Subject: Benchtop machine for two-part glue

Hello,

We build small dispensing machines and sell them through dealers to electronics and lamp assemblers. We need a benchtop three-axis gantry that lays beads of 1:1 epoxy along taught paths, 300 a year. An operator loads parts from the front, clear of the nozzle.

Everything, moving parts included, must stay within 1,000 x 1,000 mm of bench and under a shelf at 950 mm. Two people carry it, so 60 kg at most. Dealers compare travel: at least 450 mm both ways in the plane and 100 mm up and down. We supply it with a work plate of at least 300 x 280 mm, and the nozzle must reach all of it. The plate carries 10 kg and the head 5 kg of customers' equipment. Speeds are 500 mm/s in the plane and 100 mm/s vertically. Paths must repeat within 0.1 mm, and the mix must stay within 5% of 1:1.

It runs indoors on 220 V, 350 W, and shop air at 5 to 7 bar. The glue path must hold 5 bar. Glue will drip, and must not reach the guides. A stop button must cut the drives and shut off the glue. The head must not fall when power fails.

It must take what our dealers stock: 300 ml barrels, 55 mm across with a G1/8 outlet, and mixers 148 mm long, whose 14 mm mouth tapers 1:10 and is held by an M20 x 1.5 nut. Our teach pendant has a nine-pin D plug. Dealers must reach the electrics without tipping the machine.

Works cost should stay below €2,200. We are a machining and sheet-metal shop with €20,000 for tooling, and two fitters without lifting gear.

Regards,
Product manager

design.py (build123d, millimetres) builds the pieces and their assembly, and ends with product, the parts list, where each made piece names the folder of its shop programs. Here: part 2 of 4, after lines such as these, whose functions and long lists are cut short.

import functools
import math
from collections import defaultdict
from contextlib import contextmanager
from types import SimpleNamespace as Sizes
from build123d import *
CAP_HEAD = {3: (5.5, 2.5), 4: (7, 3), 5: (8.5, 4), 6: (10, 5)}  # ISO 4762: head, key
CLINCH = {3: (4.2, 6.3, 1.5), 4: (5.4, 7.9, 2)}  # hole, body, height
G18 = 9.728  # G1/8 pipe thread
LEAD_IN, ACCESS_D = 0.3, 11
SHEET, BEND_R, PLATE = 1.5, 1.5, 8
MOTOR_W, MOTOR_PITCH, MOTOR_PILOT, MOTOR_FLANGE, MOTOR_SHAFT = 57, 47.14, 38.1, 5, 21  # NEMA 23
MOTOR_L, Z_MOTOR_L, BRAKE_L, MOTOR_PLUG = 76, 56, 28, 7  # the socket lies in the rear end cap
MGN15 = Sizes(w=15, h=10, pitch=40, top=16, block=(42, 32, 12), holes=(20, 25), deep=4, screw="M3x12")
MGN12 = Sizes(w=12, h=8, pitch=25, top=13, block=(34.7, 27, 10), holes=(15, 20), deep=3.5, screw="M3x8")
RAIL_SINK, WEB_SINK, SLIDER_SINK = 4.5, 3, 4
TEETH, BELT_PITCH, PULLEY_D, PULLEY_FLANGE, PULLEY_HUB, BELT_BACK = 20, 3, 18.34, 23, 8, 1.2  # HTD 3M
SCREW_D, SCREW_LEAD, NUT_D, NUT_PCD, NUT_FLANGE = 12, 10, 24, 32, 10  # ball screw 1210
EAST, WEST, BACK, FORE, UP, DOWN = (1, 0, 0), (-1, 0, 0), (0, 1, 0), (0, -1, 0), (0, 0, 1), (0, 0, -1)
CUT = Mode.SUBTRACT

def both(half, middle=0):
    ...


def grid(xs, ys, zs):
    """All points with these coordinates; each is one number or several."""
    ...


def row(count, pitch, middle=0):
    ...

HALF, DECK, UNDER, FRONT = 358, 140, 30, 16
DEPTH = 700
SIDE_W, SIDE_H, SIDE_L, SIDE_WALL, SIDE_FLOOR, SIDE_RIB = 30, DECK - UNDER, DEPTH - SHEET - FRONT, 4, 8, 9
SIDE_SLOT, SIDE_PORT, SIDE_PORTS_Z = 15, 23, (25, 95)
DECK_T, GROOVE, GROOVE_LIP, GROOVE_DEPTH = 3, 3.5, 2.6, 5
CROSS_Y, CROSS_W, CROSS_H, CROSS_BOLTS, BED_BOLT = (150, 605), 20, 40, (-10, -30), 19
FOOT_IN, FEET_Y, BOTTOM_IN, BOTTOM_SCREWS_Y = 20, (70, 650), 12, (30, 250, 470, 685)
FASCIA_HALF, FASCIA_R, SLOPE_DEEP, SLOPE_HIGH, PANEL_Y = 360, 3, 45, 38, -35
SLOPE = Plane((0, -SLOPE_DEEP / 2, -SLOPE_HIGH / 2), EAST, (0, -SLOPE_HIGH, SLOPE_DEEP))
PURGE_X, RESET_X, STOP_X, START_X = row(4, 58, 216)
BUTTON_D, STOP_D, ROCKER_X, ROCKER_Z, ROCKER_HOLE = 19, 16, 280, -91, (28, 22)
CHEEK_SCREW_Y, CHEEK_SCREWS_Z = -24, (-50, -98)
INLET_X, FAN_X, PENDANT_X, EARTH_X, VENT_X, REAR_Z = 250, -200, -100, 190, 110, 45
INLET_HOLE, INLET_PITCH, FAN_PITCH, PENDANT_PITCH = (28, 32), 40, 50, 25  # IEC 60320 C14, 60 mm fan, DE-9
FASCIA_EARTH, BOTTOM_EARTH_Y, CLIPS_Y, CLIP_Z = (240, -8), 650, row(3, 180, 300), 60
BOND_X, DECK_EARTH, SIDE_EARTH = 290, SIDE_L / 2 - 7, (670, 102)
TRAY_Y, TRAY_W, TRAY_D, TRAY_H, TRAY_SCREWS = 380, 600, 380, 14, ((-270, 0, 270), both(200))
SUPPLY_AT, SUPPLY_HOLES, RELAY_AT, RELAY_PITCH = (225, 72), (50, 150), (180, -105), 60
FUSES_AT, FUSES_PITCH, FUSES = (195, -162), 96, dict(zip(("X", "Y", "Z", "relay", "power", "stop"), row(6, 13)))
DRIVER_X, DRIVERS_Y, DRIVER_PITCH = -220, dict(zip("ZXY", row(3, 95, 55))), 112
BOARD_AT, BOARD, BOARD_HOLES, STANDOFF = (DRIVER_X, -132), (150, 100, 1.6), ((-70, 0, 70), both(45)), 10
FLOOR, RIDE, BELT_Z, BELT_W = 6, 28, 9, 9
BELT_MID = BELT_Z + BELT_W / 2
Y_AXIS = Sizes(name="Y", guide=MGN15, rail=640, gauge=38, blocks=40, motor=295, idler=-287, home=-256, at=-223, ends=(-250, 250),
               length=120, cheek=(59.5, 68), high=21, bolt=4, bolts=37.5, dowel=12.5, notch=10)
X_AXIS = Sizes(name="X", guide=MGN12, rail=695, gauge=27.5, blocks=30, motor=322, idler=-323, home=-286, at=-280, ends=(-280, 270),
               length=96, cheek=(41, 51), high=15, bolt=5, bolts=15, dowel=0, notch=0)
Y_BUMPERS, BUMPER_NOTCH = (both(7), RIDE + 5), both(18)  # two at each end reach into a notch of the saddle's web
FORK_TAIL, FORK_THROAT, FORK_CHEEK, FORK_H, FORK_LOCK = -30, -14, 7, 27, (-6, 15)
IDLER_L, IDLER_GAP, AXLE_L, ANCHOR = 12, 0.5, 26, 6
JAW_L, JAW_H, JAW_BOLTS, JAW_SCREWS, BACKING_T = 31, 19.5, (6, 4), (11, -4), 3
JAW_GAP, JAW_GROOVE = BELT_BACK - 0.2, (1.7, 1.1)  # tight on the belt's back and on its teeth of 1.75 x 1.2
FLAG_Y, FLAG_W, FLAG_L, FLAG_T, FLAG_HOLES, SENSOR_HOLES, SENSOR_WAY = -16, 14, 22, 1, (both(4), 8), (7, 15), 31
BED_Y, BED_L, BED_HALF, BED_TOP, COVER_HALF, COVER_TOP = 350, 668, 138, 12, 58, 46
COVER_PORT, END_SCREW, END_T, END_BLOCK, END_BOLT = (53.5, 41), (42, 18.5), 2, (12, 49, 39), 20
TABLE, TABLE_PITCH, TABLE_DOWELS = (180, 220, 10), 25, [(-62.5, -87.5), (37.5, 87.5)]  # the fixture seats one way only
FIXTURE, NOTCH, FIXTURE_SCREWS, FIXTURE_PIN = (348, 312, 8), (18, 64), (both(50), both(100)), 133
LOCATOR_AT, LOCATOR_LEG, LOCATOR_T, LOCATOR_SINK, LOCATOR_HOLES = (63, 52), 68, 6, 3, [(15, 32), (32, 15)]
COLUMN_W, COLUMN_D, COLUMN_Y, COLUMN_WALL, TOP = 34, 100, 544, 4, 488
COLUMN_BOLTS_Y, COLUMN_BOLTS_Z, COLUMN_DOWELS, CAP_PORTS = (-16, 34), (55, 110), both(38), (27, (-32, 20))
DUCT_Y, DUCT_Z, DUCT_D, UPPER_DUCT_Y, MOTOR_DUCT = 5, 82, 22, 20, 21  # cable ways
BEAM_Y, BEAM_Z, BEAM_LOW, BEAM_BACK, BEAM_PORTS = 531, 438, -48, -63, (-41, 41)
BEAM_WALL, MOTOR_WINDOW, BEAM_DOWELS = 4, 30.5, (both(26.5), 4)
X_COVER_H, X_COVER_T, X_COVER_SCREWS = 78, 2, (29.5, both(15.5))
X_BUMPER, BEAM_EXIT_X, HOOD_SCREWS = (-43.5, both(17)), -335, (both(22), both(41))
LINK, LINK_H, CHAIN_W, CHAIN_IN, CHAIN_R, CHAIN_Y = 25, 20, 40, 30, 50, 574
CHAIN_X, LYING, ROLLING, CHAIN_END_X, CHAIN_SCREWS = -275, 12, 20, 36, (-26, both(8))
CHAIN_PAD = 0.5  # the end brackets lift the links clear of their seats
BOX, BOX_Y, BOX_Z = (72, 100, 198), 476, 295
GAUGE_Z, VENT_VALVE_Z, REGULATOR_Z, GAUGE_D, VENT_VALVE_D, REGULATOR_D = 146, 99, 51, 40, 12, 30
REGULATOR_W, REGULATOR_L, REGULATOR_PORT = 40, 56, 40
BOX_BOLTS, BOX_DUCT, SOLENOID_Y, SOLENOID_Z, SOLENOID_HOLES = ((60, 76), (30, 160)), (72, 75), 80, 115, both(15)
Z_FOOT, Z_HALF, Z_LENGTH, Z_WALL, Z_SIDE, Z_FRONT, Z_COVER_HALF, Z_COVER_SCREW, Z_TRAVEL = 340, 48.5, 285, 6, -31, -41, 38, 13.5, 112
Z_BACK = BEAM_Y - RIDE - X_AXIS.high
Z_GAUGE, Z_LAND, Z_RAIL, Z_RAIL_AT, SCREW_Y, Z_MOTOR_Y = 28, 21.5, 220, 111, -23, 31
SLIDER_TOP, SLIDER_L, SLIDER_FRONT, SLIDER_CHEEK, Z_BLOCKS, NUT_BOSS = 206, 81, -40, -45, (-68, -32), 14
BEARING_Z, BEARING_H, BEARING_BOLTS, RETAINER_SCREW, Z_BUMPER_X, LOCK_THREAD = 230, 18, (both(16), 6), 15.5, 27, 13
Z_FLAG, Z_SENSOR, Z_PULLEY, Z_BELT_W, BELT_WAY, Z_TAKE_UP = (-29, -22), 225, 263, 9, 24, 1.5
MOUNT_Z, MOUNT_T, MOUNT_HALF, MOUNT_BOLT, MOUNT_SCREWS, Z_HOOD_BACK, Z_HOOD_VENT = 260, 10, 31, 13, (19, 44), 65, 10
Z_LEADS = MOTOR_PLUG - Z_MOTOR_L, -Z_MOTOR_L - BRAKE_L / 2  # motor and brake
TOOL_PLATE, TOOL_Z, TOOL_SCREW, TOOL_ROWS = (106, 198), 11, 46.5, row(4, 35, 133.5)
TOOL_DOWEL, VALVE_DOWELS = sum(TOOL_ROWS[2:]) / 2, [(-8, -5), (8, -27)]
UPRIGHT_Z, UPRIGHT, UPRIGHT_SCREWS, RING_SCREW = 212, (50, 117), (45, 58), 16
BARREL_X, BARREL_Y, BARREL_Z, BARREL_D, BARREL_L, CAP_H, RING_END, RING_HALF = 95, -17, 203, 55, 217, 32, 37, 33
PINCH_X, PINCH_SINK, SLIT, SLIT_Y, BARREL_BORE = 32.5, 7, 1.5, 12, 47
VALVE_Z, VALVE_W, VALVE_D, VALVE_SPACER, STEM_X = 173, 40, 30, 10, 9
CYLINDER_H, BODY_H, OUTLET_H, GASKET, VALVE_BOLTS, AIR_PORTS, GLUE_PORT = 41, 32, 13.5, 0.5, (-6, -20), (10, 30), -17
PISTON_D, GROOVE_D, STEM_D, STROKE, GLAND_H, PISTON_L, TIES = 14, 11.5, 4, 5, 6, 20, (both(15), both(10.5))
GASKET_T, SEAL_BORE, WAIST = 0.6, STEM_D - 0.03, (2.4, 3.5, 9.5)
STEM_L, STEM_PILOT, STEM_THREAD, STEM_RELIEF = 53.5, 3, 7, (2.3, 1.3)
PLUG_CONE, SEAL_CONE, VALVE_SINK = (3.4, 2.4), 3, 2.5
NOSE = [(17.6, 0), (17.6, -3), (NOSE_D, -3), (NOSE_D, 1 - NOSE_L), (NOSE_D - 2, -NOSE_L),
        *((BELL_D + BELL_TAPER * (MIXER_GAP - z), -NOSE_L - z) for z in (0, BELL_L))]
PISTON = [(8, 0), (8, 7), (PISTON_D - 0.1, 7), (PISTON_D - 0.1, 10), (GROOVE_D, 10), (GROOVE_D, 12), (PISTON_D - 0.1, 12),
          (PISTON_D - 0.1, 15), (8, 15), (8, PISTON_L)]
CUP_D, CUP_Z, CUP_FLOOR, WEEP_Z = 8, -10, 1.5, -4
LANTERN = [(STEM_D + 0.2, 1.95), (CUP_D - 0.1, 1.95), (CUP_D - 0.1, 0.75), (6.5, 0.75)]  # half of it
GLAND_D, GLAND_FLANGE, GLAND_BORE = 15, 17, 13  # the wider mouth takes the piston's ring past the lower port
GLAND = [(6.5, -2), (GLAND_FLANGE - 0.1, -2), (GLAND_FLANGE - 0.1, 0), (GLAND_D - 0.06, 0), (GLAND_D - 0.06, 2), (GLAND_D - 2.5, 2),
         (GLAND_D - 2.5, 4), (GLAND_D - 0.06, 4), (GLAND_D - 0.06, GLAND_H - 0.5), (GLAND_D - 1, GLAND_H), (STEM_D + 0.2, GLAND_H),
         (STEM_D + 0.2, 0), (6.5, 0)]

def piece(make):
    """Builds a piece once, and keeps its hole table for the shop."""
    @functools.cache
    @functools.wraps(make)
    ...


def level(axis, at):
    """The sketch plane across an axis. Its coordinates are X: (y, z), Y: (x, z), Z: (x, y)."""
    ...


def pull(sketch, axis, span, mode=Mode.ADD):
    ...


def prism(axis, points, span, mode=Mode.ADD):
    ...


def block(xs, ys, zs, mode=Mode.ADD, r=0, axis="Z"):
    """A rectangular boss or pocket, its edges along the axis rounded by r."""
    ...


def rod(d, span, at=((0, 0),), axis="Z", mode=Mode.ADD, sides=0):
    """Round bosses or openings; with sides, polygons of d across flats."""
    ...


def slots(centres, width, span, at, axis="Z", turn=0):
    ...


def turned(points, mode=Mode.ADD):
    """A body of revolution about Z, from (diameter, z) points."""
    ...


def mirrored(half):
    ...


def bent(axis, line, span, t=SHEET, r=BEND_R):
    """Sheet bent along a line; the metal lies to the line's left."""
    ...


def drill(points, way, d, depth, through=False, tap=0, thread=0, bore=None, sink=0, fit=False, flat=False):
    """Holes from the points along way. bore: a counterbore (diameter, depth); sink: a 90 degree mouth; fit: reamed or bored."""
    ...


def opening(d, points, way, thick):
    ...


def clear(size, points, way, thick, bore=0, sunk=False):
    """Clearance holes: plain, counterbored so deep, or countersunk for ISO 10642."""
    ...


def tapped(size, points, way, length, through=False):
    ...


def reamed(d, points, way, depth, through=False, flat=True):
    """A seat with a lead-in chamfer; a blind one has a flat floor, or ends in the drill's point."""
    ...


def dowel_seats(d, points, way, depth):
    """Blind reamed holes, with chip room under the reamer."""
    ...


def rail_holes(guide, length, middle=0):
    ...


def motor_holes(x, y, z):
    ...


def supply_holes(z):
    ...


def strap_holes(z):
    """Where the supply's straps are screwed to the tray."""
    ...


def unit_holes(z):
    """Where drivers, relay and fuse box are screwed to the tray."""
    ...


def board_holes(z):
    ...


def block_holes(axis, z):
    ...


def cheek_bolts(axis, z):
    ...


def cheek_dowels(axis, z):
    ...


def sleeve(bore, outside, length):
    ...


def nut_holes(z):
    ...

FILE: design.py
@piece
def make_z_motor_cover():
    """Its floor passes 4 mm above the lying chain, wherever that wanders."""
    x, back, low, top, corner = MOUNT_HALF + SHEET, Z_HOOD_BACK, -Z_MOTOR_L - BRAKE_L - 2 - SHEET, Z_LENGTH + PLATE - MOUNT_Z, SHEET + BEND_R
    with BuildPart() as p:
        bent("Z", mirrored([(x, Z_HOOD_VENT), (x, back)]), (low + corner, top - corner))
        bent("X", [(0.5, low), (back, low), (back, top), (0.5, top)], both(x - corner))
        for zs in ((low, low + SHEET), (top - SHEET, top)):
            block(both(x), (0.5, back - corner - 2), zs)
        for xs in ((-x, SHEET - x), (x - SHEET, x)):
            block(xs, (Z_HOOD_VENT, back - corner - 2), (low + SHEET + 0.5, top - SHEET - 0.5))
        block(both(23), (back - SHEET, back), (-1, MOUNT_T + 13), CUT, 2, "Y")
        opening(14, grid(0, back, Z_LEADS), FORE, SHEET)
        clear(3, grid((x, SHEET - x), MOUNT_SCREWS, MOUNT_T / 2), WEST, SHEET)
    return p.part


@piece
def make_tool_plate():
    with BuildPart() as p:
        block(both(TOOL_PLATE[0] / 2), (-PLATE, 0), (0, TOOL_PLATE[1]), r=5, axis="Y")
        clear(4, grid(both(TOOL_SCREW), -PLATE, TOOL_ROWS[2:]), BACK, PLATE, bore=4.2)
        clear(4, grid(both(TOOL_SCREW), -PLATE, TOOL_ROWS[:2]), BACK, PLATE)
        tapped(4, grid(0, -PLATE, [VALVE_Z + z - TOOL_Z for z in VALVE_BOLTS]) + grid(both(17.5), -PLATE, 5), BACK, PLATE, True)
        reamed(3.98, [(x, 0, VALVE_Z + z - TOOL_Z) for x, z in VALVE_DOWELS], FORE, PLATE, True)
        dowel_seats(4.02, grid(both(TOOL_SCREW), 0, TOOL_DOWEL), FORE, 5)
    return p.part


@piece
def make_barrel_upright():
    with BuildPart() as p:
        block((0, PLATE), both(UPRIGHT[0] / 2), (0, UPRIGHT[1]))
        clear(4, grid(PLATE, 0, UPRIGHT_SCREWS), WEST, PLATE, bore=3)
        tapped(4, grid(PLATE / 2, both(RING_SCREW), UPRIGHT[1]), DOWN, 10)
    return p.part


@piece
def make_barrel_ring():
    root, neck, t = Z_HALF - BARREL_X, UPRIGHT[0] / 2, both(PLATE / 2)
    half = [(root, neck, 0), (root + 12, neck, 9), (root + 26, RING_HALF, 9), (RING_END, RING_HALF, 1)]
    with BuildPart() as p:
        prism("Z", half + [(x, -y, r) for x, y, r in reversed(half)], t)
        reamed(BARREL_D + 0.1, grid(0, 0, t[1]), DOWN, PLATE, True)
        clear(4, grid(root + PLATE / 2, both(RING_SCREW), t[1]), DOWN, PLATE)
        clear(3, grid(PINCH_X, RING_HALF, 0), FORE, RING_HALF - SLIT_Y, bore=PINCH_SINK)
        tapped(3, grid(PINCH_X, SLIT_Y, 0), FORE, 8)
        block((20, RING_END), both(SLIT / 2, SLIT_Y), t, CUT)  # the clamp's slit
    return p.part


# ================================================================ two-component valve
@piece
def make_valve_spacer():
    with BuildPart() as p:
        block(both(VALVE_W / 2 - 2), (0, VALVE_SPACER), (-BODY_H, 0), r=2, axis="Y")
        clear(4, grid(0, 0, VALVE_BOLTS), BACK, VALVE_SPACER)
        opening(4.2, [(x, 0, z) for x, z in VALVE_DOWELS], BACK, VALVE_SPACER)
    return p.part


@piece
def make_valve_cylinder():
    with BuildPart() as p:
        block(both(VALVE_W / 2), both(VALVE_D / 2), (0, CYLINDER_H), r=1.5)
        reamed(GLAND_D, grid(both(STEM_X), 0, 0), UP, GLAND_BORE)
        reamed(PISTON_D, grid(both(STEM_X), 0, GLAND_BORE), UP, CYLINDER_H - GLAND_BORE - 7)
        tapped(3, grid(*TIES, 0), UP, 9)
        tapped(5, grid(both(STEM_X), 0, CYLINDER_H), DOWN, 7, True)
        for s in (-1, 1):
            tapped(5, grid(s * VALVE_W / 2, 0, AIR_PORTS), (-s, 0, 0), 4.5, True)
    return p.part


@piece
def make_valve_body():
    """Each glue seal lies on a floor of its own under a lantern ring; what passes it, or the air seal, leaves by a weep hole."""
    with BuildPart() as p:
        block(both(VALVE_W / 2), both(VALVE_D / 2), (-BODY_H, 0), r=1.5)
        drill(grid(both(STEM_X), 0, 0), DOWN, GLAND_FLANGE, 2, flat=True)
        reamed(CUP_D, grid(both(STEM_X), 0, -2), DOWN, -2 - CUP_Z)
        drill(grid(both(STEM_X), 0, CUP_Z), DOWN, 6, CUP_FLOOR, through=True, flat=True)
        reamed(8, grid(both(STEM_X), 0, -BODY_H), UP, BODY_H + CUP_Z - CUP_FLOOR)  # glue chambers
        reamed(10, grid(both(STEM_X), 0, -BODY_H), UP, 4)
        clear(3, grid(*TIES, -BODY_H), UP, BODY_H)
        clear(4, grid(0, -VALVE_D / 2, VALVE_BOLTS), BACK, VALVE_D, bore=VALVE_SINK)
        dowel_seats(4.02, [(x, VALVE_D / 2, z) for x, z in VALVE_DOWELS], FORE, 7)
        for s in (-1, 1):
            tapped(G18, grid(s * VALVE_W / 2, 0, GLUE_PORT), (-s, 0, 0), 6.5)
            opening(1.5, grid(s * VALVE_W / 2, 0, WEEP_Z), (-s, 0, 0), (VALVE_W - CUP_D) / 2 - STEM_X)
    return p.part


@piece
def make_valve_gasket():
    with BuildPart() as p:
        block(both(VALVE_W / 2), both(VALVE_D / 2), (-GASKET_T, 0), r=1.5)  # the tie screws squeeze it by a sixth
        opening(6, grid(both(STEM_X), 0, 0), DOWN, 1)
        clear(3, grid(*TIES, 0), DOWN, 1)
    return p.part


@piece
def make_valve_outlet():
    with BuildPart() as p:
        block(both(VALVE_W / 2), both(VALVE_D / 2), (0, OUTLET_H), r=1.5)
        turned([(0, 0), *NOSE, (0, NOSE[-1][1])])  # M20 x 1.5, and a cone that centres and seals a bell-mouth mixer
        slots(STEM_X / 2, 6.4, (OUTLET_H - 7, OUTLET_H), grid(both(0.75 * STEM_X), 0, 0))
        opening(3, grid(both(3.8), 0, OUTLET_H - 7), DOWN, OUTLET_H - 7 - NOSE[-1][1])
        clear(3, grid(*TIES, 0), UP, OUTLET_H, bore=3.5)
    return p.part


@piece
def make_valve_piston():
    """With the adjuster backed right out, the boss meets the cylinder's end after 3 mm, and the plug is still in its seat."""
    with BuildPart() as p:
        turned([(0, 0), *PISTON, (0, PISTON_L)])
        reamed(STEM_D + 0.03, grid(0, 0, 0), UP, STEM_PILOT)
        tapped(3, grid(0, 0, STEM_PILOT), UP, STEM_THREAD + 1.5)
    return p.part


@piece
def make_valve_gland():
    """It shuts the air chamber with one O-ring in the cylinder and one on the stem."""
    with BuildPart() as p:
        turned(GLAND)
    return p.part


@piece
def make_lantern_ring():
    waist = LANTERN[-1][0]
    with BuildPart() as p:
        turned(LANTERN + [(d, -z) for d, z in reversed(LANTERN)])
        opening(1.2, grid(waist / 2, 0, 0), WEST, waist)
    return p.part


@piece
def make_valve_stem():
    """The plug below the waist enters the seat by a 15 degree cone, shuts it, and draws glue back as it rises in it."""
    (d, low, high), (small, start), (neck, relief), shoulder = WAIST, PLUG_CONE, STEM_RELIEF, STEM_L - STEM_THREAD
    with BuildPart() as p:
        rod(STEM_D, (0, shoulder))
        chamfer(p.edges().filter_by(GeomType.CIRCLE), LEAD_IN)
        turned([(0, shoulder), (neck, shoulder), (neck, shoulder + relief), (3, shoulder + relief), (3, STEM_L - LEAD_IN),
                (3 - 2 * LEAD_IN, STEM_L), (0, STEM_L)])  # M3 into the piston
        turned([(d, low), (small, low), (STEM_D, start), (STEM_D + 1, start), (STEM_D + 1, high + SEAL_CONE),
                (STEM_D, high + SEAL_CONE), (d, high)], CUT)  # the upper cone leads the shank through its seals
    return p.part


@piece
def make_valve_seat():
    return sleeve(SEAL_BORE, 10.08, 4)  # tight on the plug, and shut in by the outlet


# ================================================================ standard parts
@piece
def make_screw(kind, d, length):
    head, key = CAP_HEAD[d]
    top, key, outline = {"Cap": (d, key, [(head, 0), (head, 0.9 * d), (0.9 * head, d)]),
                         "Button": (0.55 * d, 0.65 * d, [(1.9 * d, 0), (1.9 * d, 0.1 * d), (1.5 * d, 0.36 * d), (0.85 * d, 0.55 * d)]),
                         "Countersunk": (0, 0.65 * d, [(2.24 * d, 0)])}[kind]
    with BuildPart() as p:
        turned([(0, -length), (0.8 * d, -length), (d, 0.1 * d - length), (d, 0 if top else -0.62 * d), *outline, (0, top)])
        rod(key, (top - 0.4 * d, top), mode=CUT, sides=6)
    return p.part


@piece
def make_set_screw(d, length):
    with BuildPart() as p:
        turned([(0, -length), (0.7 * d, -length), (d, 0.15 * d - length), (d, 0), (0, 0)])
        rod(d / 2, (-d / 2, 0), mode=CUT, sides=6)
    return p.part


@piece
def make_pin(d, length):
    with BuildPart() as p:
        rod(d, (0, length))
        chamfer(p.edges().filter_by(GeomType.CIRCLE), LEAD_IN)
    return p.part


@piece
def make_nut(d, flats, high, sides=6):
    with BuildPart() as p:
        rod(flats, (0, high), sides=sides)
        rod(d, (0, high), mode=CUT)
    return p.part


@piece
def make_locknut():
    with BuildPart() as p:
        rod(13, (0, 6.8), sides=6)
        turned([(0, 6.8), (12.2, 6.8), (10.4, 9.2), (0, 9.2)])
        rod(8, (0, 9.2), mode=CUT)
    return p.part


@piece
def make_ring(bore, outside, width):
    return sleeve(bore, outside, width)


@piece
def make_clinch_nut(d):
    shank, body, high = CLINCH[d]
    with BuildPart() as p:
        turned([(d, -0.9), (shank, -0.9), (shank, 0), (body, 0), (body, high), (d, high)])
    return p.part


@piece
def make_o_ring(bore, cord):
    with BuildPart() as p:
        Torus((bore + cord) / 2, cord / 2)
    return p.part


@piece
def make_bumper(high):
    with BuildPart() as p:
        turned([(0, -5), (4, -5), (4, 0), (10, 0), (10, high, 1), (0, high)])
    return p.part


@piece
def make_stem_seal():  # a U-cup, lips toward the glue
    with BuildPart() as p:
        turned([(STEM_D, 4), (STEM_D - 0.3, 3), (STEM_D - 0.3, 0), (5.4, 0), (6, 2), (6.6, 0), (8.3, 0), (8.3, 3), (8, 4)])
    return p.part


@piece
def make_hole_plug():
    with BuildPart() as p:
        turned([(0, 0), (8, 0), (8, -4), (ACCESS_D + 0.3, -4), (ACCESS_D + 0.3, 0), (13, 0), (12, 0.8), (0, 0.8)])
    return p.part


@piece
def make_grommet(hole, length):
    bore, flange = round(0.8 * hole), 1.2 * hole
    with BuildPart() as p:
        turned([(bore, -length), (hole + 0.3, -length), (hole + 0.3, 0), (flange, 0), (flange, 0.8), (bore, 0.8, 0.6)])
    return p.part


@piece
def make_cable_clip():
    with BuildPart() as p:
        block(both(10), both(10), (0, 1.5), r=2)
        block(both(7.5), both(4), (0, 10), r=1.5, axis="Y")
        block(both(6), both(4), (1.5, 8.5), CUT)
    return p.part


@piece
def make_foot():
    h = SHEET - UNDER
    with BuildPart() as p:
        turned([(0, h), (40, h, 2), (40, h + 14, 2), (30, h + 16), (30, 0), (8, 0), (8, 10), (0, 10)])
    return p.part


# ================================================================ bought drive parts
@piece
def make_rail(size, length):
    g = {12: MGN12, 15: MGN15}[size]
    with BuildPart() as p:
        prism("X", mirrored([(g.w / 2, 0), (g.w / 2, g.h - 3.5), (g.w / 2 - 0.8, g.h - 2.5), (g.w / 2, g.h - 1.5), (g.w / 2, g.h)]), both(length / 2))
        clear(3, grid(rail_holes(g, length), 0, g.h), DOWN, g.h, bore=RAIL_SINK)
    return p.part


@piece
def make_guide_block(size):
    g = {12: MGN12, 15: MGN15}[size]
    with BuildPart() as p:
        block(both(g.block[0] / 2), both(g.block[1] / 2), (g.top - g.block[2], g.top))
        block(both(g.block[0]), both(g.w / 2 + 0.03), (0, g.h + 0.03), CUT)
        drill(grid(both(g.holes[0] / 2), both(g.holes[1] / 2), g.top), DOWN, 3, g.deep, flat=True)
    return p.part


@piece
def make_stator(length, shaft):
    half = MOTOR_W / 2
    with BuildPart() as p:
        block(both(half), both(half), (-length, 0), r=4)
        for x, y, _ in grid(both(half), both(half), 0):
            block(both(10, x), both(10, y), (-length, -MOTOR_FLANGE), CUT, 5)
        rod(MOTOR_PILOT, (0, 1.6))
        block((half, half + 2), both(8), both(4, MOTOR_PLUG - length))  # keyed socket
        turned([(0, -length), (shaft + 0.1, -length), (shaft + 0.1, 12 - length), (34.4, 12 - length), (34.4, -12), (shaft + 0.1, -12), (shaft + 0.1, 2), (0, 2)], CUT)
        clear(4, motor_holes(0, 0, 0), DOWN, MOTOR_FLANGE)
    return p.part


@piece
def make_rotor(length, shaft, tail):
    with BuildPart() as p:
        rod(shaft, (-length - tail, MOTOR_SHAFT))
        rod(34, (12.1 - length, -12.1))
        block((shaft / 2 - 0.5, shaft), both(shaft), (3, MOTOR_SHAFT), CUT)  # the set screw's flat
    return p.part


@piece
def make_brake():
    with BuildPart() as p:
        turned([(0, -BRAKE_L), (54, -BRAKE_L, 3), (54, 0), (6.45, 0), (6.45, -21), (0, -21)])
    return p.part


def toothed_rim(bore, low, high):
    """The flanged, toothed part of a pulley."""
    turned([(bore, low), (PULLEY_FLANGE, low), (PULLEY_FLANGE, low + 1), (PULLEY_D, low + 1), (PULLEY_D, high - 1),
            (PULLEY_FLANGE, high - 1), (PULLEY_FLANGE, high), (bore, high)])
    rod(1.8, (low + 1, high - 1), [tuple(at.position) for at in PolarLocations(PULLEY_D / 2 - 0.35, TEETH).local_locations], mode=CUT)


@piece
def make_pulley(bore, belt):
    with BuildPart() as p:
        turned([(bore, 0), (20, 0), (20, PULLEY_HUB), (bore, PULLEY_HUB)])
        toothed_rim(bore, PULLEY_HUB, PULLEY_HUB + belt + 3)
        rod(4, (0, 10), [(0, PULLEY_HUB / 2)], "X", CUT)
    return p.part


@piece
def make_idler():
    with BuildPart() as p:
        toothed_rim(8, 0, IDLER_L)
    return p.part


@piece
def make_belt(centres, width):
    with BuildPart() as p:
        with BuildSketch():
            SlotCenterToCenter(centres, PULLEY_D + 2 * BELT_BACK)
            SlotCenterToCenter(centres, PULLEY_D, mode=CUT)
        extrude(amount=width)
    return p.part


@piece
def make_ball_screw():
    seat, thread = BEARING_Z + BEARING_H - 14, BEARING_Z + BEARING_H + LOCK_THREAD
    with BuildPart() as p:
        turned([(0, -5), (8, -5), (8, 1), (SCREW_D, 1), (SCREW_D, seat), (8, seat), (8, thread), (6.35, thread), (6.35, Z_PULLEY + 18), (0, Z_PULLEY + 18)])
        block((6.35 / 2 - 0.5, 5), both(5), (Z_PULLEY, Z_PULLEY + 18), CUT)
    return p.part


@piece
def make_ball_nut():
    with BuildPart() as p:
        turned([(SCREW_D + 0.1, -29), (NUT_D, -29), (NUT_D, 0), (40, 0), (40, NUT_FLANGE), (SCREW_D + 0.1, NUT_FLANGE)])
        block(both(30), both(15), both(40), Mode.INTERSECT)
        clear(4, [(x, y - SCREW_Y, z) for x, y, z in nut_holes(0)], UP, NUT_FLANGE)
    return p.part


@piece
def make_home_sensor():
    with BuildPart() as p:
        block((-3, SENSOR_HOLES[1] + 4), both(4.5), (0, 3))
        prism("X", mirrored([(4.5, 0), (4.5, 11), (1.6, 11), (1.6, 4)]), both(3))
        clear(3, grid(SENSOR_HOLES, 0, 0), UP, 3)
    return p.part


# ================================================================ cable chain
def chain_eyes(x, reach, pins):
    """A pair of side plates from the pivot at x to reach: inner ones with pins, or outer ones with holes."""
    middle = (CHAIN_W + CHAIN_IN) / 4
    for s in (-1, 1):
        ys = (s * CHAIN_IN / 2, s * (middle - 0.15)) if pins else (s * (middle + 0.15), s * CHAIN_W / 2)
        block((x, reach), ys, both(LINK_H / 2))
        rod(LINK_H - 0.2, ys, [(x, 0)], "Y")
        rod(6 if pins else 6.2, (ys[0], s * CHAIN_W / 2), [(x, 0)], "Y", Mode.ADD if pins else CUT)


def chain_frame(xs):
    block(xs, both(CHAIN_W / 2), both(LINK_H / 2))
    block(xs, both(CHAIN_IN / 2), both(LINK_H / 2 - 2), CUT)


@piece
def make_chain_link():
    with BuildPart() as p:
        chain_frame(both(2, LINK / 2))
        for s in (-1, 1):
            block(both(7, LINK / 2), both(CHAIN_IN / 2), (s * (LINK_H / 2 - 2), s * LINK_H / 2))
        chain_eyes(0, LINK / 2, True)
        chain_eyes(LINK, LINK / 2, False)
    return p.part


@piece
def make_chain_end(s):  # -1 at the fixed end
    seat = s * (LINK_H / 2 + CHAIN_PAD)
    with BuildPart() as p:
        chain_frame((s * 10.5, s * 18))
        block((s * 12, s * 33), both(CHAIN_W / 2), (seat - s * 2.5, seat))
        for y in row(4, 8):  # teeth for the cable ties
            block((s * 33, s * 39), both(2.5, y), (seat - s * 2.5, seat - s))
        chain_eyes(0, s * 12, s > 0)
        clear(3, grid(-s * CHAIN_SCREWS[0], CHAIN_SCREWS[1], seat), (0, 0, -s), 2.5)
    return p.part


# ================================================================ electrical parts
@piece
def make_push_button():
    with BuildPart() as p:
        turned([(0, -30), (16, -30), (16, -14), (BUTTON_D, -14), (BUTTON_D, 0), (22, 0), (22, 0.8), (19.5, 2), (17.5, 2), (17.5, 0.6), (14, 0.6), (14, 2.2, 0.5), (0, 2.2)])
    return p.part


@piece
def make_stop_switch():
    with BuildPart() as p:
        turned([(0, -30), (15, -30), (15, -12), (STOP_D, -12), (STOP_D, 0), (26, 0), (26, 5, 1.5), (0, 5)])
    return p.part


@piece
def make_stop_mushroom():
    with BuildPart() as p:
        turned([(0, 5), (15, 5), (15, 8), (30, 8), (30, 16, 3), (14, 18.5, 8), (0, 18.5)])
    return p.part


@piece
def make_rocker_switch():
    x, y = ROCKER_HOLE[0] / 2 - 0.1, ROCKER_HOLE[1] / 2 - 0.1
    with BuildPart() as p:
        block(both(15), both(12.5), (0, 2), r=1)
        block(both(x - 2.4), both(y), (-26, 0))
        for s in (-1, 1):  # snap arms
            prism("Y", [(s * u, z) for u, z in ((x - 1, 0), (x, 0), (x, -SHEET), (x + 0.6, -SHEET - 0.1), (x, -12), (x - 1, -12))], both(4))
    return p.part


@piece
def make_rocker():
    with BuildPart() as p:
        prism("Y", [(-10.5, 2), (10.5, 2), (10.5, 3), (0, 3.6), (-10, 7)], both(8))
    return p.part


@piece
def make_mains_inlet():
    with BuildPart() as p:
        block(both(25), both(18), (0, 3), r=5)
        block(both(INLET_HOLE[0] / 2 - 0.3), both(INLET_HOLE[1] / 2 - 0.3), (-50, 0), r=2)
        prism("Z", mirrored([(12, -4), (12, 7), (7, 12)]), (-14, 3), CUT)
        for x, y in ((-7, 2), (7, 2), (0, 6)):
            block(both(1, x), both(2, y), (-14, 0))
        block(both(11), (-14, -7), (2, 3), CUT)  # fuse drawer
        clear(3, grid(both(INLET_PITCH / 2), 0, 0), UP, 3)
    return p.part


@piece
def make_pendant_socket():
    with BuildPart() as p:
        block(both(15.5), both(6.3), (-SHEET - 6, -SHEET), r=1)
        prism("Z", mirrored([(7, -4, 2), (8.4, 4, 2)]), (-14, 4.5))
        rod(1.1, (0, 5), grid(row(5, 2.77), 1.4, 0) + grid(row(4, 2.77), -1.4, 0), mode=CUT)
        opening(3, grid(both(PENDANT_PITCH / 2), 0, -SHEET), DOWN, 6)
    return p.part


@piece
def make_fan():
    with BuildPart() as p:
        block(both(30), both(30), (-15, 0), r=4)
        rod(57, (-15, 0), mode=CUT)
        block(both(29), both(1.5), (-15, -13))
        rod(25, (-15, -1))
        with Locations((0, 0, -7)), PolarLocations(19, 7):
            Box(16, 12, 1, rotation=(35, 0, 0))
        clear(4, grid(both(FAN_PITCH / 2), both(FAN_PITCH / 2), 0), DOWN, 15)
    return p.part


@piece
def make_power_supply():
    with BuildPart() as p:
        block(both(57.5), both(107.5), (0, 30))
        block(both(56), (-107.5, -90), (6, 30), CUT)
        block(both(45), (-105, -90), (6, 20))  # terminal strip
        drill(grid(both(SUPPLY_HOLES[0] / 2), both(SUPPLY_HOLES[1] / 2), 0), UP, 4, 6, flat=True)
    return p.part


@piece
def make_stepper_driver():
    with BuildPart() as p:
        block(both(59), both(37.5), (0, 4))
        block(both(51), both(37.5), (4, 34), r=2)
        for xs in ((-47, -23), (-5, 45)):  # plug-in terminals
            block(xs, (37.5, 47), (10, 25))
        clear(4, grid(both(DRIVER_PITCH / 2), 0, 0), UP, 4)
    return p.part


@piece
def make_stop_relay():
    with BuildPart() as p:
        block(both(34.5), both(16.5), (0, 4), r=4)
        block(both(25), both(16.5), (4, 36))
        clear(4, grid(both(RELAY_PITCH / 2), 0, 0), UP, 4)
    return p.part


@piece
def make_fuse_box():
    with BuildPart() as p:
        block(both(FUSES_PITCH / 2 + 6), both(18), (0, 4), r=4)
        block(both(41), both(18), (4, 24), r=2)
        for x in FUSES.values():
            block(both(2.5, x), both(9.5), (12, 24), CUT)
        clear(4, grid(both(FUSES_PITCH / 2), 0, 0), UP, 4)
    return p.part


@piece
def make_blade_fuse():  # ISO 8820-3
    with BuildPart() as p:
        block(both(2.5), both(9.5), (0, 18.5), r=1)
    return p.part


# ================================================================ air and glue parts
def ribs(d, count, size, span):
    with BuildSketch(level("Z", span[0]), mode=Mode.PRIVATE) as sketch:
        with PolarLocations(d / 2, count):
            RectangleRounded(*size, min(size) / 3)
    pull(sketch, "Z", span)


@piece
def make_barrel():
    d = BARREL_D
    with BuildPart() as p:
        turned([(G18, 0), (20, 0), (20, 11, 3), (d, 25, 18), (d, BARREL_L), (BARREL_BORE, BARREL_L), (BARREL_BORE, 28, 14), (G18, 11)])
    return p.part


@piece
def make_barrel_cap():
    with BuildPart() as p:
        turned([(BARREL_D, 8 - CAP_H), (61, 8 - CAP_H), (61, 8, 2), (G18, 8), (G18, 1.6), (BARREL_D, 1.6)])
        ribs(61, 6, (5, 11), (8 - CAP_H, 6))
    return p.part


@piece
def make_stopcock():
    with BuildPart() as p:
        turned([(0, 7), (G18, 7), (G18, 0), (13, 0), (13, -20), (0, -20)])
        rod(15, (-10, 0), sides=6)
        rod(6, (0, 11), [(0, -6)], "X")
        rod(6, (-20, 7), mode=CUT)
    return p.part


@piece
def make_stopcock_handle():
    with BuildPart() as p:
        rod(3, (11, 20), [(0, -6)], "X")
        rod(11, both(2), [(23, -6)], "Y")
    return p.part


@piece
def make_straight_fitting(thread, length):
    with BuildPart() as p:
        turned([(0, -length), (thread, -length), (thread, 0), (11.5, 0), (11.5, 11), (9, 11), (9, 12.5), (12, 12.5), (12, 14), (0, 14)])
        rod(round(thread) + 3, (0, 5), sides=6)
        rod(4, (-length, 14), mode=CUT)
    return p.part


@piece
def make_elbow(thread, length, d, out, leg):
    """A push-in elbow: its thread points to -z, its leg to +x."""
    with BuildPart() as p:
        turned([(0, -length), (thread, -length), (thread, 0), (0.8 * d, 0), (0.8 * d, out + 0.3 * d, 1), (0, out + 0.3 * d)])
        rod(0.85 * d, (0, 0.3 * out), sides=6)
        for size, xs in ((d, (-0.45 * d, leg - 3)), (0.7 * d, (leg - 3, leg - 1.5)), (0.9 * d, (leg - 1.5, leg))):
            rod(size, xs, [(0, out)], "X")
        rod(0.5 * thread, (-length, out), mode=CUT)
        rod(0.6 * thread, (-0.3 * thread, leg), [(0, out)], "X", CUT)
    return p.part


@piece
def make_y_fitting():
    with BuildPart() as p:
        rod(11.5, (-18, -2))
        block(both(12.5), both(6), both(3), r=5)
        rod(11.5, (2, 18), grid(both(6.5), 0, 0))
        rod(4, (-18, 0), mode=CUT)
        rod(4, (0, 18), grid(both(6.5), 0, 0), mode=CUT)
        block(both(7), both(1.5), both(1.5), CUT)
    return p.part


@piece
def make_inline_valve():
    half = [(17, 14, 1), (10, 14), (10, 19), (13, 19), (13, 22), (0, 22)]
    with BuildPart() as p:
        turned([(q[0], -q[1], *q[2:]) for q in reversed(half)] + half)
        block((-12, 13), both(6), both(9), r=3, axis="Y")
        rod(4, both(22), mode=CUT)
    return p.part


@piece
def make_inline_needle():
    with BuildPart() as p:
        for d, xs in ((8, (13, 17)), (4, (17, 20)), (8, (20, 25))):
            rod(d, xs, axis="X")
    return p.part


@piece
def make_gauge():
    with BuildPart() as p:
        turned([(0, -32), (10, -32), (10, -20), (GAUGE_D, -20), (GAUGE_D, 0), (44, 0), (44, 5, 2), (38, 5), (38, 0), (0, 0)])
    return p.part


@piece
def make_gauge_dial():
    with BuildPart() as p:
        rod(38, (0, 2))
        rod(1.5, (2, 3.5))
        with Locations((0, 0, 2)), PolarLocations(15, 11, -45, 297):
            Box(4, 0.7, 1, mode=CUT)
    return p.part


@piece
def make_gauge_hand():
    with BuildPart() as p:
        rod(4, (2, 3.5))
        prism("Z", mirrored([(1, -6), (0.3, 14)]), (2.6, 3.2))
        rod(1.5, (2, 3.5), mode=CUT)
    return p.part


@piece
def make_regulator():
    half = REGULATOR_W / 2
    with BuildPart() as p:
        block(both(half), both(half), (-REGULATOR_L, -SHEET), r=6)
        rod(REGULATOR_D, (-SHEET, 7))
        for s in (-1, 1):  # in and out
            drill(grid(0, s * half, -REGULATOR_PORT), (0, -s, 0), G18, 8, flat=True)
    return p.part


@piece
def make_regulator_knob():
    with BuildPart() as p:
        turned([(0, 7), (28, 7), (27, 30, 2.5), (0, 30)])
        ribs(27.4, 14, (2, 2), (9, 27))
    return p.part


@piece
def make_vent_valve():
    with BuildPart() as p:
        block(both(9), both(12), (-26, -SHEET), r=3)
        rod(7, (9, 17), [(0, -16)], "X")  # exhaust silencer
        turned([(0, -SHEET), (VENT_VALVE_D, -SHEET), (VENT_VALVE_D, 5), (6, 5), (6, 7), (11, 7), (11, 15, 1.5), (0, 15)])
    return p.part


@piece
def make_solenoid_valve():
    with BuildPart() as p:
        block(both(13.5), (-18, 0), both(28))
        block(both(11), (-22, 0), (-68, -28), r=2)
        opening(3, grid(0, 0, SOLENOID_HOLES), FORE, 8)
    return p.part


# ================================================================ assembly, in its order
places, bodies, joins, joints, couples, drives, cables, orders = defaultdict(list), defaultdict(list, frame=[]), [], [], [], [], [], [[]]
Y_FRAME = Plane((0, BED_Y, DECK - BED_TOP), BACK, UP).location
X_FRAME = Plane((0, BEAM_Y, BEAM_Z), EAST, FORE).location
HEAD = Pos(X_AXIS.at, Z_BACK, Z_FOOT)

VALVE = HEAD * Pos(0, SLIDER_CHEEK - PLATE - VALVE_SPACER - VALVE_D / 2, VALVE_Z)
TRAY = Pos(0, TRAY_Y, UNDER + TRAY_H)
AIR_BOX = Pos(-HALF - COLUMN_W - BOX[0] / 2, BOX_Y, BOX_Z)
CHAIN_Z, CHAIN_TOP = (z + LINK_H / 2 + CHAIN_PAD for z in (TOP, Z_FOOT + MOUNT_Z + MOUNT_T))
GLUE_ELBOW, AIR_ELBOW, BOX_ELBOW = (G18, 6, 15, 25, 22), (5, 3.5, 10, 12, 16), (G18, 6, 13, 13, 17)  # thread, its length, body, stand-off, leg
ELBOW_LEAN, BOX_ELBOW_TURN = 40, 22


def spot(frame, point=(0, 0, 0)):
    return [round(v, 4) for v in (frame * Pos(*point)).position]


def heading(frame, way=UP):
    return [round(a - b, 4) for a, b in zip(spot(frame, way), spot(frame))]


def facing(point, way, x=None):
    """The place at a point whose z axis looks that way."""
    return Plane(origin=point, x_dir=x, z_dir=way).location


def put(name, at, way=UP, body="frame", travel=60, join=None, **how):
    """Adds a copy, which comes from way in its own frame; with way None it comes with the copy before."""
    places[name].append(at)
    copy = f"{name}-{len(places[name])}"
    bodies[body].append(copy)
    if join:
        joins.append([copy, *join])
    if way is None:
        orders[-1][-1]["put"].append(copy)
    else:
        orders[-1].append({"put": [copy], **(how or {"from": heading(at, way), "travel": travel})})
    return copy


def put_each(name, frame, points, way, body="frame", travel=30, join=None, side=UP):
    return [put(name, frame * facing(point, way), None if k else side, body, travel, join) for k, point in enumerate(points)]


def screws(size, frame, points, way, body="frame", kind="Cap"):
    """Screws whose heads bear at the points and look that way."""
    return put_each(f"{kind} screw {size}", frame, points, way, body, int(size.split("x")[1]) + 25)


@contextmanager
def aside(name, way, travel=120, **how):
    """What is put inside is built on the bench, and comes from that way as one."""
    orders.append([])
    yield
    steps = orders.pop()
    orders[-1] += [{"group": name, "steps": steps}, {"put": ["@" + name], **(how or {"from": list(way), "travel": travel})}]


def joint(name, kind, on, moves, frame, way=UP, **more):
    joints.append({"name": name, "type": kind, "on": on, "moves": moves, "at": spot(frame), "axis": heading(frame, way), **more})


def bearing(size, at, inner, outer, way=UP, join=None):
    put(f"Bearing {size} outer ring", at, way, outer, 30, join)
    put(f"Bearing {size} inner ring", at, None, inner)


def set_screw(pulley, shaft, body):
    """It bears on the shaft's flat."""
    put("Set screw M4x6", pulley * facing((shaft / 2 + 5.5, 0, PULLEY_HUB / 2), EAST), UP, body, 35)


def guide(name, g, frame, length, blocks, on, moves):
    put(f"{name} rail", frame, UP, on)
    screws(g.screw, frame, grid(rail_holes(g, length), 0, g.h - RAIL_SINK), UP, on)
    for x in blocks:
        put(f"{name} guide block", frame * Pos(x, 0, 0), EAST, moves, length / 2 - x + 100)


def home_flag(at, body):
    put("Home flag", at, DOWN, body)
    screws("M3x5", at, grid(*FLAG_HOLES, -FLAG_T), DOWN, body, "Button")


def belt_axis(axis, frame, bed, slide, body):
    """Rails, motor, idler, belt, sensor and carriage on the bed or the beam."""
    n, g, up = axis.name, axis.guide, heading(frame)
    rotor, wheel = f"{n} rotor", f"{n} idler"
    motor = frame * Pos(axis.motor, 0, -FLOOR) * Rot(0, 0, 90 * (axis is Y_AXIS))
    with aside(f"{n} motor", heading(frame, DOWN)):
        by = [put("Motor stator", motor), put("Motor rotor", motor, None, rotor)]
        driver = put("Pulley", motor * Pos(0, 0, 5.5), UP, rotor, 30)
        set_screw(places["Pulley"][-1], 8, rotor)
    screws("M4x12", motor, motor_holes(0, 0, -MOTOR_FLANGE), DOWN)
    fork = frame * Pos(axis.idler, 0, 0)
    hub, at = fork * Pos(0, 0, FORK_CHEEK + IDLER_GAP), frame * Pos(axis.at, 0, RIDE)
    # Fork and clamp go on the belt on the bench. With the fork 15 mm inward the belt passes over the motor's pulley.
    with aside(f"{n} loop", up, path=[heading(frame, (15, 0, 0)), heading(frame, (0, 0, 60))]):
        idler = put("Idler", hub, UP, wheel)
        put("Idler core", fork * Pos(0, 0, FORK_CHEEK + 0.1), None)
        belt = put(f"{n} belt", frame * Pos((axis.motor + axis.idler) / 2, 0, BELT_Z), in_place="wound")  # laid round the loose idler
        put("Idler fork", fork, WEST)
        put("Dowel 5x26", fork * Pos(0, 0, 0.1), DOWN)
        jaw = put("Belt jaw", at, UP, body)
        put("Belt backing", at * Pos(0, PULLEY_D / 2, 0), BACK, body)
        screws("M3x12", at, grid(both(JAW_SCREWS[0]), PULLEY_D / 2 + JAW_GAP + BACKING_T, JAW_SCREWS[1]), BACK, body, "Countersunk")
    screws("M3x12", fork, grid(FORK_LOCK[0], both(FORK_LOCK[1]), FORK_CHEEK), UP)
    sensor = frame * Pos(axis.home, FLAG_Y, 0)
    put("Small grommet", sensor * Pos(SENSOR_WAY, 0, 0), join=(bed, "press"))
    put("Home sensor", sensor)
    screws("M3x8", sensor, grid(SENSOR_HOLES, 0, 3), UP, kind="Button")
    for y in both(axis.gauge):
        guide(n, g, frame * Pos(0, y, RIDE - g.top), axis.rail, both(axis.blocks, axis.at), "frame", body)
    with aside(f"{n} slide", up):
        plate = put(slide, at, UP, body)
        put_each("Dowel 4x16", at, cheek_dowels(axis, axis.high - 11), UP, body, join=(plate, "press"))
        home_flag(at * Pos(0, FLAG_Y, 0), body)
    screws("M3x8", at, block_holes(axis, PLATE - WEB_SINK), UP, body)
    screws("M4x10", at, grid(both(JAW_BOLTS[0]), JAW_BOLTS[1], PLATE - 4.2), UP, body)
    joint(n, "slide", "frame", body, at, EAST, range=[end - axis.at for end in axis.ends])
    joint(rotor, "hinge", "frame", rotor, motor)
    joint(wheel, "hinge", "frame", wheel, hub)
    couples.append({"follows": rotor, "drive": n, "ratio": -360 / (TEETH * BELT_PITCH), "between": [driver, jaw], "belt": belt})
    couples.append({"follows": wheel, "drive": rotor, "between": [idler, driver], "belt": belt})
    # The belt is set to 20 N a strand, and the controller to 1 m/s2: 69 N at most on a shaft that bears 75
    drives.append({"joint": n, "by": by, "rated": 100, "peak": 200, "speed": 500})  # 1.0 and 2.0 N m on a radius of 9.55


def on_deck(s):
    return Pos(s * (HALF - SIDE_W + BED_HALF) / 2, FRONT + SIDE_L / 2, DECK - GROOVE_LIP - GROOVE)


def deck_earth(s):
    return on_deck(s) * facing((0, DECK_EARTH, DECK_T), DOWN, FORE)


def build_base():
    """Dowels from bed to cross members, side members, columns and beam keep X square to Y."""
    top = DECK - BED_TOP - FLOOR
    bed = put("Y bed", Y_FRAME)
    for y in CROSS_Y:
        with aside(f"cross member at {y}", DOWN):
            member = put("Cross member", Pos(0, y, top))
            put("Dowel 5x10", Pos(0, y, top - 5), join=(member, "press"))
            for s in (-1, 1):
                put("Dowel 5x10", facing((s * (HALF - SIDE_W - 5), y, top - CROSS_H / 2), (s, 0, 0)), join=(member, "press"))
        screws("M5x16", Pos(0, y, top), grid(both(BED_BOLT), 0, FLOOR), UP)
    for s, hand in ((-1, "Left"), (1, "Right")):
        side = put(f"{hand} side member", Pos(s * HALF, FRONT, UNDER), (s, 0, 0))
        screws("M6x16", Pos(0, 0, top), grid(s * (HALF - SIDE_W + SIDE_WALL), CROSS_Y, CROSS_BOLTS), (s, 0, 0))
        put_each("Hole plug", Pos(0, 0, top), grid(s * HALF, CROSS_Y, CROSS_BOLTS), (s, 0, 0), join=(side, "press"))
        put_each("Dowel 5x10", Pos(0, COLUMN_Y, 0), grid(s * (HALF - 5), COLUMN_DOWELS, DUCT_Z), (s, 0, 0), join=(side, "press"))
        with aside(f"{hand} deck", BACK, DEPTH):
            earth_stud(deck_earth(s), put("Deck panel", on_deck(s)), 1, t=DECK_T)
    belt_axis(Y_AXIS, Y_FRAME, bed, "Saddle", "table")
    ends = [Y_FRAME * Rot(0, 0, turn) * Pos(-BED_L / 2, 0, 0) for turn in (0, 180)]
    for end in ends:
        put("End block", end)
        screws("M4x40", end, grid(END_BLOCK[0] / 2, both(END_BOLT), END_BLOCK[2] - 5), UP)
        put_each("Long bumper", end, grid(END_BLOCK[0], *Y_BUMPERS), EAST, travel=15)
    screws("M4x20", ends[0], grid(END_BLOCK[0] - ANCHOR, 0, BELT_MID), WEST)  # tensions the belt
    put("Y cover", Y_FRAME)
    for end in ends:
        put("End plate", end, WEST)
        screws("M4x12", end, grid(-END_T, both(END_SCREW[0]), END_SCREW[1]), WEST, kind="Button")
        screws("M3x8", end, grid(-END_T, both(COVER_PORT[0]), COVER_PORT[1]), WEST, kind="Button")


def build_table():
    at = Pos(*spot(Y_FRAME, (Y_AXIS.at, 0, RIDE + Y_AXIS.high)))
    table = put("Table", at, UP, "table")
    screws("M4x12", Y_FRAME * Pos(Y_AXIS.at, 0, RIDE), cheek_bolts(Y_AXIS, Y_AXIS.high + TABLE[2] - 6), UP, "table")
    put_each("Dowel 6x14", at, [(*p, 0) for p in TABLE_DOWELS], UP, "table", join=(table, "press"))
    at *= Pos(0, 0, TABLE[2])
    plate = put("Fixture plate", at, UP, "table")
    screws("M4x12", at, grid(*FIXTURE_SCREWS, FIXTURE[2] - 4.5), UP, "table")
    put("Grooved pin", at * Pos(0, FIXTURE_PIN, 0), UP, "table", join=(plate, "press"))
    for k, (sx, sy) in enumerate(((1, 1), (-1, 1), (-1, -1), (1, -1))):
        corner = at * Pos(sx * LOCATOR_AT[0], sy * LOCATOR_AT[1], FIXTURE[2]) * Rot(0, 0, 90 * k)
        put("Locator", corner, UP, "table")
        screws("M3x10", corner, [(*p, LOCATOR_T - LOCATOR_SINK) for p in LOCATOR_HOLES], UP, "table")


def build_bridge():
    def stand(s, hand):
        at = Pos(s * HALF, COLUMN_Y, 0)
        with aside(f"{hand} post", (s, 0, 0)):
            post = put(f"{hand} column", at * Pos(0, 0, UNDER))
            put_each("X bumper", at * Pos(0, 0, BEAM_Z), grid(0, *X_BUMPER), (-s, 0, 0))
            if s < 0:
                put("Large grommet", at * facing((0, UPPER_DUCT_Y, BEAM_Z), EAST), join=(post, "press"))
            else:
                put("Grommet", at * facing((MOTOR_DUCT, COLUMN_D / 2, BEAM_Z), BACK), join=(post, "press"))
        screws("M6x16", at, grid(s * ANCHOR, COLUMN_BOLTS_Y, COLUMN_BOLTS_Z), (s, 0, 0))
        put("Sleeve grommet", at * facing((-s * SIDE_W, DUCT_Y, DUCT_Z), (-s, 0, 0)), join=(f"{hand} side member-1", "press"))

    def bolt_beam(s):
        screws("M6x20", Pos(s * HALF, COLUMN_Y, BEAM_Z), grid(s * ANCHOR, COLUMN_BOLTS_Y, BEAM_PORTS), (s, 0, 0))

    stand(-1, "Left")
    with aside("beam", EAST):
        beam = put("Beam", X_FRAME)
        for s in (-1, 1):
            put_each("Dowel 5x10", X_FRAME, grid(s * (HALF - 5), *BEAM_DOWELS), (s, 0, 0), join=(beam, "press"))
        put("Grommet", Pos(BEAM_EXIT_X, COLUMN_Y + UPPER_DUCT_Y, TOP), join=(beam, "press"))
        belt_axis(X_AXIS, X_FRAME, beam, "X carriage", "carriage")
    bolt_beam(-1)
    stand(1, "Right")
    bolt_beam(1)
    for s in (-1, 1):
        at = Pos(s * HALF, COLUMN_Y, 0)
        rows = [*COLUMN_BOLTS_Z, *(BEAM_Z + z for z in BEAM_PORTS if s > 0)]  # the air box leaves no room for the upper left plugs
        put_each("Hole plug", at, grid(s * COLUMN_W, COLUMN_BOLTS_Y, rows), (s, 0, 0), join=("Left column-1" if s < 0 else "Right column-1", "press"))
        for z, way in ((TOP, 1), (UNDER, -1)):
            put("Column cap", at * Pos(0, 0, z + way * END_T / 2) * Rot(0, 90 - 90 * s, 0), (0, 0, way * s), travel=20)
            screws("M4x10", at, grid(s * CAP_PORTS[0], CAP_PORTS[1], z + way * END_T), (0, 0, way), kind="Button")
    screws("M4x20", X_FRAME, grid(-HALF - ANCHOR, 0, BELT_MID), WEST)  # tensions the belt
    at = X_FRAME * Pos(X_AXIS.motor, 0, BEAM_BACK) * Rot(180, 0, 0)
    put("X motor cover", at)
    screws("M3x6", at, grid(*HOOD_SCREWS, SHEET), UP, kind="Button")
    at = Pos(0, COLUMN_Y - COLUMN_D / 2, BEAM_Z)
    put("Beam cover", at, FORE)
    screws("M3x8", at, grid(both(HALF + X_COVER_SCREWS[0]), -X_COVER_T, X_COVER_SCREWS[1]), FORE, kind="Button")


def on_fascia(x):
    return Pos(x, 0, DECK) * SLOPE.location


def on_rear(x):
    return facing((x, DEPTH, UNDER + REAR_Z), BACK, WEST)


def frame_earth(x):
    return facing((x, CROSS_Y[1] + CROSS_W / 2, DECK - BED_TOP - FLOOR - CROSS_H / 2), BACK, WEST)


def side_earth(s):
    return facing((s * (HALF - SIDE_W), *SIDE_EARTH), (-s, 0, 0), FORE)


def earth_screw(at, tags, size):
    put("Toothed washer", at, travel=20)
    for k in range(tags):
        put("Earth tag", at * Pos(0, 0, 0.5 + k), travel=20)
    screws(size, at, grid(0, 0, 0.5 + tags), UP, kind="Button")


def earth_stud(at, panel, *stacks, t=SHEET):
    """A stud in a patch that is masked from the coat; each stack of so many tags has its own nut."""
    put("Earth stud", at, DOWN, join=(panel, "press"))
    put("Toothed washer", at * Pos(0, 0, t), travel=20)
    z = t + 0.5
    for tags in stacks:
        for k in range(tags):
            put("Earth tag", at * Pos(0, 0, z + k), travel=20)
        put("Nut M4", at * Pos(0, 0, z + tags), travel=20)
        z += tags + 3.2


def build_electrics():
    """All units lie beside the Y bed. For service the rear panel comes off, and the deck panels slide back to open both bays from above."""
    earth_screw(frame_earth(EARTH_X), 3, "M4x10")
    for s in (-1, 1):
        earth_screw(frame_earth(s * BOND_X), 2, "M4x10")
        earth_screw(side_earth(s), 1, "M4x6")
    for y in CLIPS_Y:
        put("Cable clip", facing((HALF - SIDE_W, y, CLIP_Z), WEST, UP), travel=20, join=("Right side member-1", "glue"))
    floor = Pos(0, TRAY_Y, UNDER)
    with aside("bottom", DOWN):
        tray = put("Tray", TRAY)
        put_each("Clinch nut M4", TRAY, unit_holes(-SHEET) + strap_holes(-SHEET), DOWN, join=(tray, "press"))
        put_each("Clinch nut M4", floor, grid(*TRAY_SCREWS, SHEET), UP, join=(tray, "press"))
        put_each("Standoff", TRAY, board_holes(-SHEET), UP, join=(tray, "press"), side=DOWN)
        with aside("supply", UP):  # it lifts out of the machine with its straps
            put("Power supply", TRAY * Pos(*SUPPLY_AT, SHEET))
            for y in both(SUPPLY_HOLES[1] / 2, SUPPLY_AT[1]):
                put("Supply strap", TRAY * Pos(SUPPLY_AT[0], y, 0), DOWN)
            put_each("Toothed washer", TRAY, supply_holes(0), DOWN)
            screws("M4x6", TRAY, supply_holes(-0.5), DOWN, kind="Button")
        screws("M4x6", TRAY, strap_holes(SHEET), UP, kind="Button")
        for y in DRIVERS_Y.values():
            put("Stepper driver", TRAY * Pos(DRIVER_X, y, 0))
        put("Stop relay", TRAY * Pos(*RELAY_AT, 0))
        put("Fuse box", TRAY * Pos(*FUSES_AT, 0))
        for branch, x in FUSES.items():
            put("Driver fuse" if branch in DRIVERS_Y else "Control fuse", TRAY * Pos(*FUSES_AT, 0) * Pos(x, 0, 12), None)
        screws("M4x10", TRAY, unit_holes(4), UP)
        put("Motion board", TRAY * Pos(*BOARD_AT, STANDOFF - SHEET))
        screws("M3x6", TRAY, board_holes(STANDOFF - SHEET + BOARD[2]), UP, kind="Button")
        panel = put("Bottom panel", floor, DOWN)
        earth_stud(Pos(EARTH_X, BOTTOM_EARTH_Y, UNDER - SHEET), panel, 1)
        screws("M4x6", floor, grid(*TRAY_SCREWS, -SHEET), DOWN, kind="Button")
    screws("M4x10", Pos(0, 0, UNDER), grid(both(HALF - BOTTOM_IN), BOTTOM_SCREWS_Y, -SHEET), DOWN, kind="Button")
    put_each("Foot", Pos(0, 0, UNDER), grid(both(HALF - FOOT_IN), FEET_Y, -SHEET), UP, travel=15, side=DOWN)
    with aside("rear", BACK):
        panel = put("Rear panel", Pos(0, DEPTH, UNDER))
        earth_stud(on_rear(EARTH_X) * Rot(180, 0, 0), panel, 1, 2)
        put("Mains inlet", on_rear(INLET_X))
        screws("M3x8", on_rear(INLET_X), grid(both(INLET_PITCH / 2), 0, 3), UP, kind="Button")
        put_each("Nut M3", on_rear(INLET_X), grid(both(INLET_PITCH / 2), 0, -SHEET), DOWN)
        put("Pendant socket", on_rear(PENDANT_X), DOWN)
        screws("M3x6", on_rear(PENDANT_X), grid(both(PENDANT_PITCH / 2), 0, 0), UP, kind="Button")
        put("Fan", on_rear(FAN_X) * Pos(0, 0, -SHEET), DOWN)
        screws("M4x20", on_rear(FAN_X), grid(both(FAN_PITCH / 2), both(FAN_PITCH / 2), 0), UP, kind="Button")
        put_each("Nut M4", on_rear(FAN_X), grid(both(FAN_PITCH / 2), both(FAN_PITCH / 2), -SHEET - 15), DOWN)
    screws("M5x12", Pos(0, DEPTH, UNDER), grid(both(HALF - SIDE_PORT), 0, SIDE_PORTS_Z), BACK, kind="Button")
    edge = Pos(0, 0, DECK)
    for s, hand in ((-1, "Left"), (1, "Right")):
        at = Pos(s * HALF, FRONT, UNDER)
        with aside(f"{hand} bracket", FORE):
            bracket = put(f"{hand} fascia bracket", at)
            put_each("Clinch nut M4", edge, grid(s * (FASCIA_HALF - 2 * SHEET), CHEEK_SCREW_Y, CHEEK_SCREWS_Z), (-s, 0, 0), join=(bracket, "press"))
        screws("M5x12", at, grid(-s * SIDE_PORT, -SHEET, SIDE_PORTS_Z), FORE, kind="Button")
    with aside("fascia", FORE):
        fascia = put("Fascia", edge)
        for s in (-1, 1):  # TIG welded and dressed flush
            put("Fascia cheek", edge * Pos(s * (FASCIA_HALF - SHEET / 2), 0, 0), (s, 0, 0), join=(fascia, "weld"))
        earth_stud(Pos(*FASCIA_EARTH, UNDER - SHEET), fascia, 1)
        for x in (PURGE_X, RESET_X):
            put("Push button", on_fascia(x))
        put("Start button", on_fascia(START_X))
        put("Start lamp", on_fascia(START_X) * Pos(0, 0, 0.6), None)
        put("Stop switch", on_fascia(STOP_X))
        put("Stop mushroom", on_fascia(STOP_X), None)
        for x in (PURGE_X, RESET_X, STOP_X, START_X):
            put("Stop nut" if x == STOP_X else "Button nut", on_fascia(x) * facing((0, 0, -SHEET), DOWN), travel=35)
        at = edge * facing((ROCKER_X, PANEL_Y, ROCKER_Z), FORE, EAST)
        put("Mains switch", at, join=(fascia, "snap"))
        put("Mains rocker", at, None)
    for s in (-1, 1):
        screws("M4x6", edge, grid(s * FASCIA_HALF, CHEEK_SCREW_Y, CHEEK_SCREWS_Z), (s, 0, 0), kind="Button")
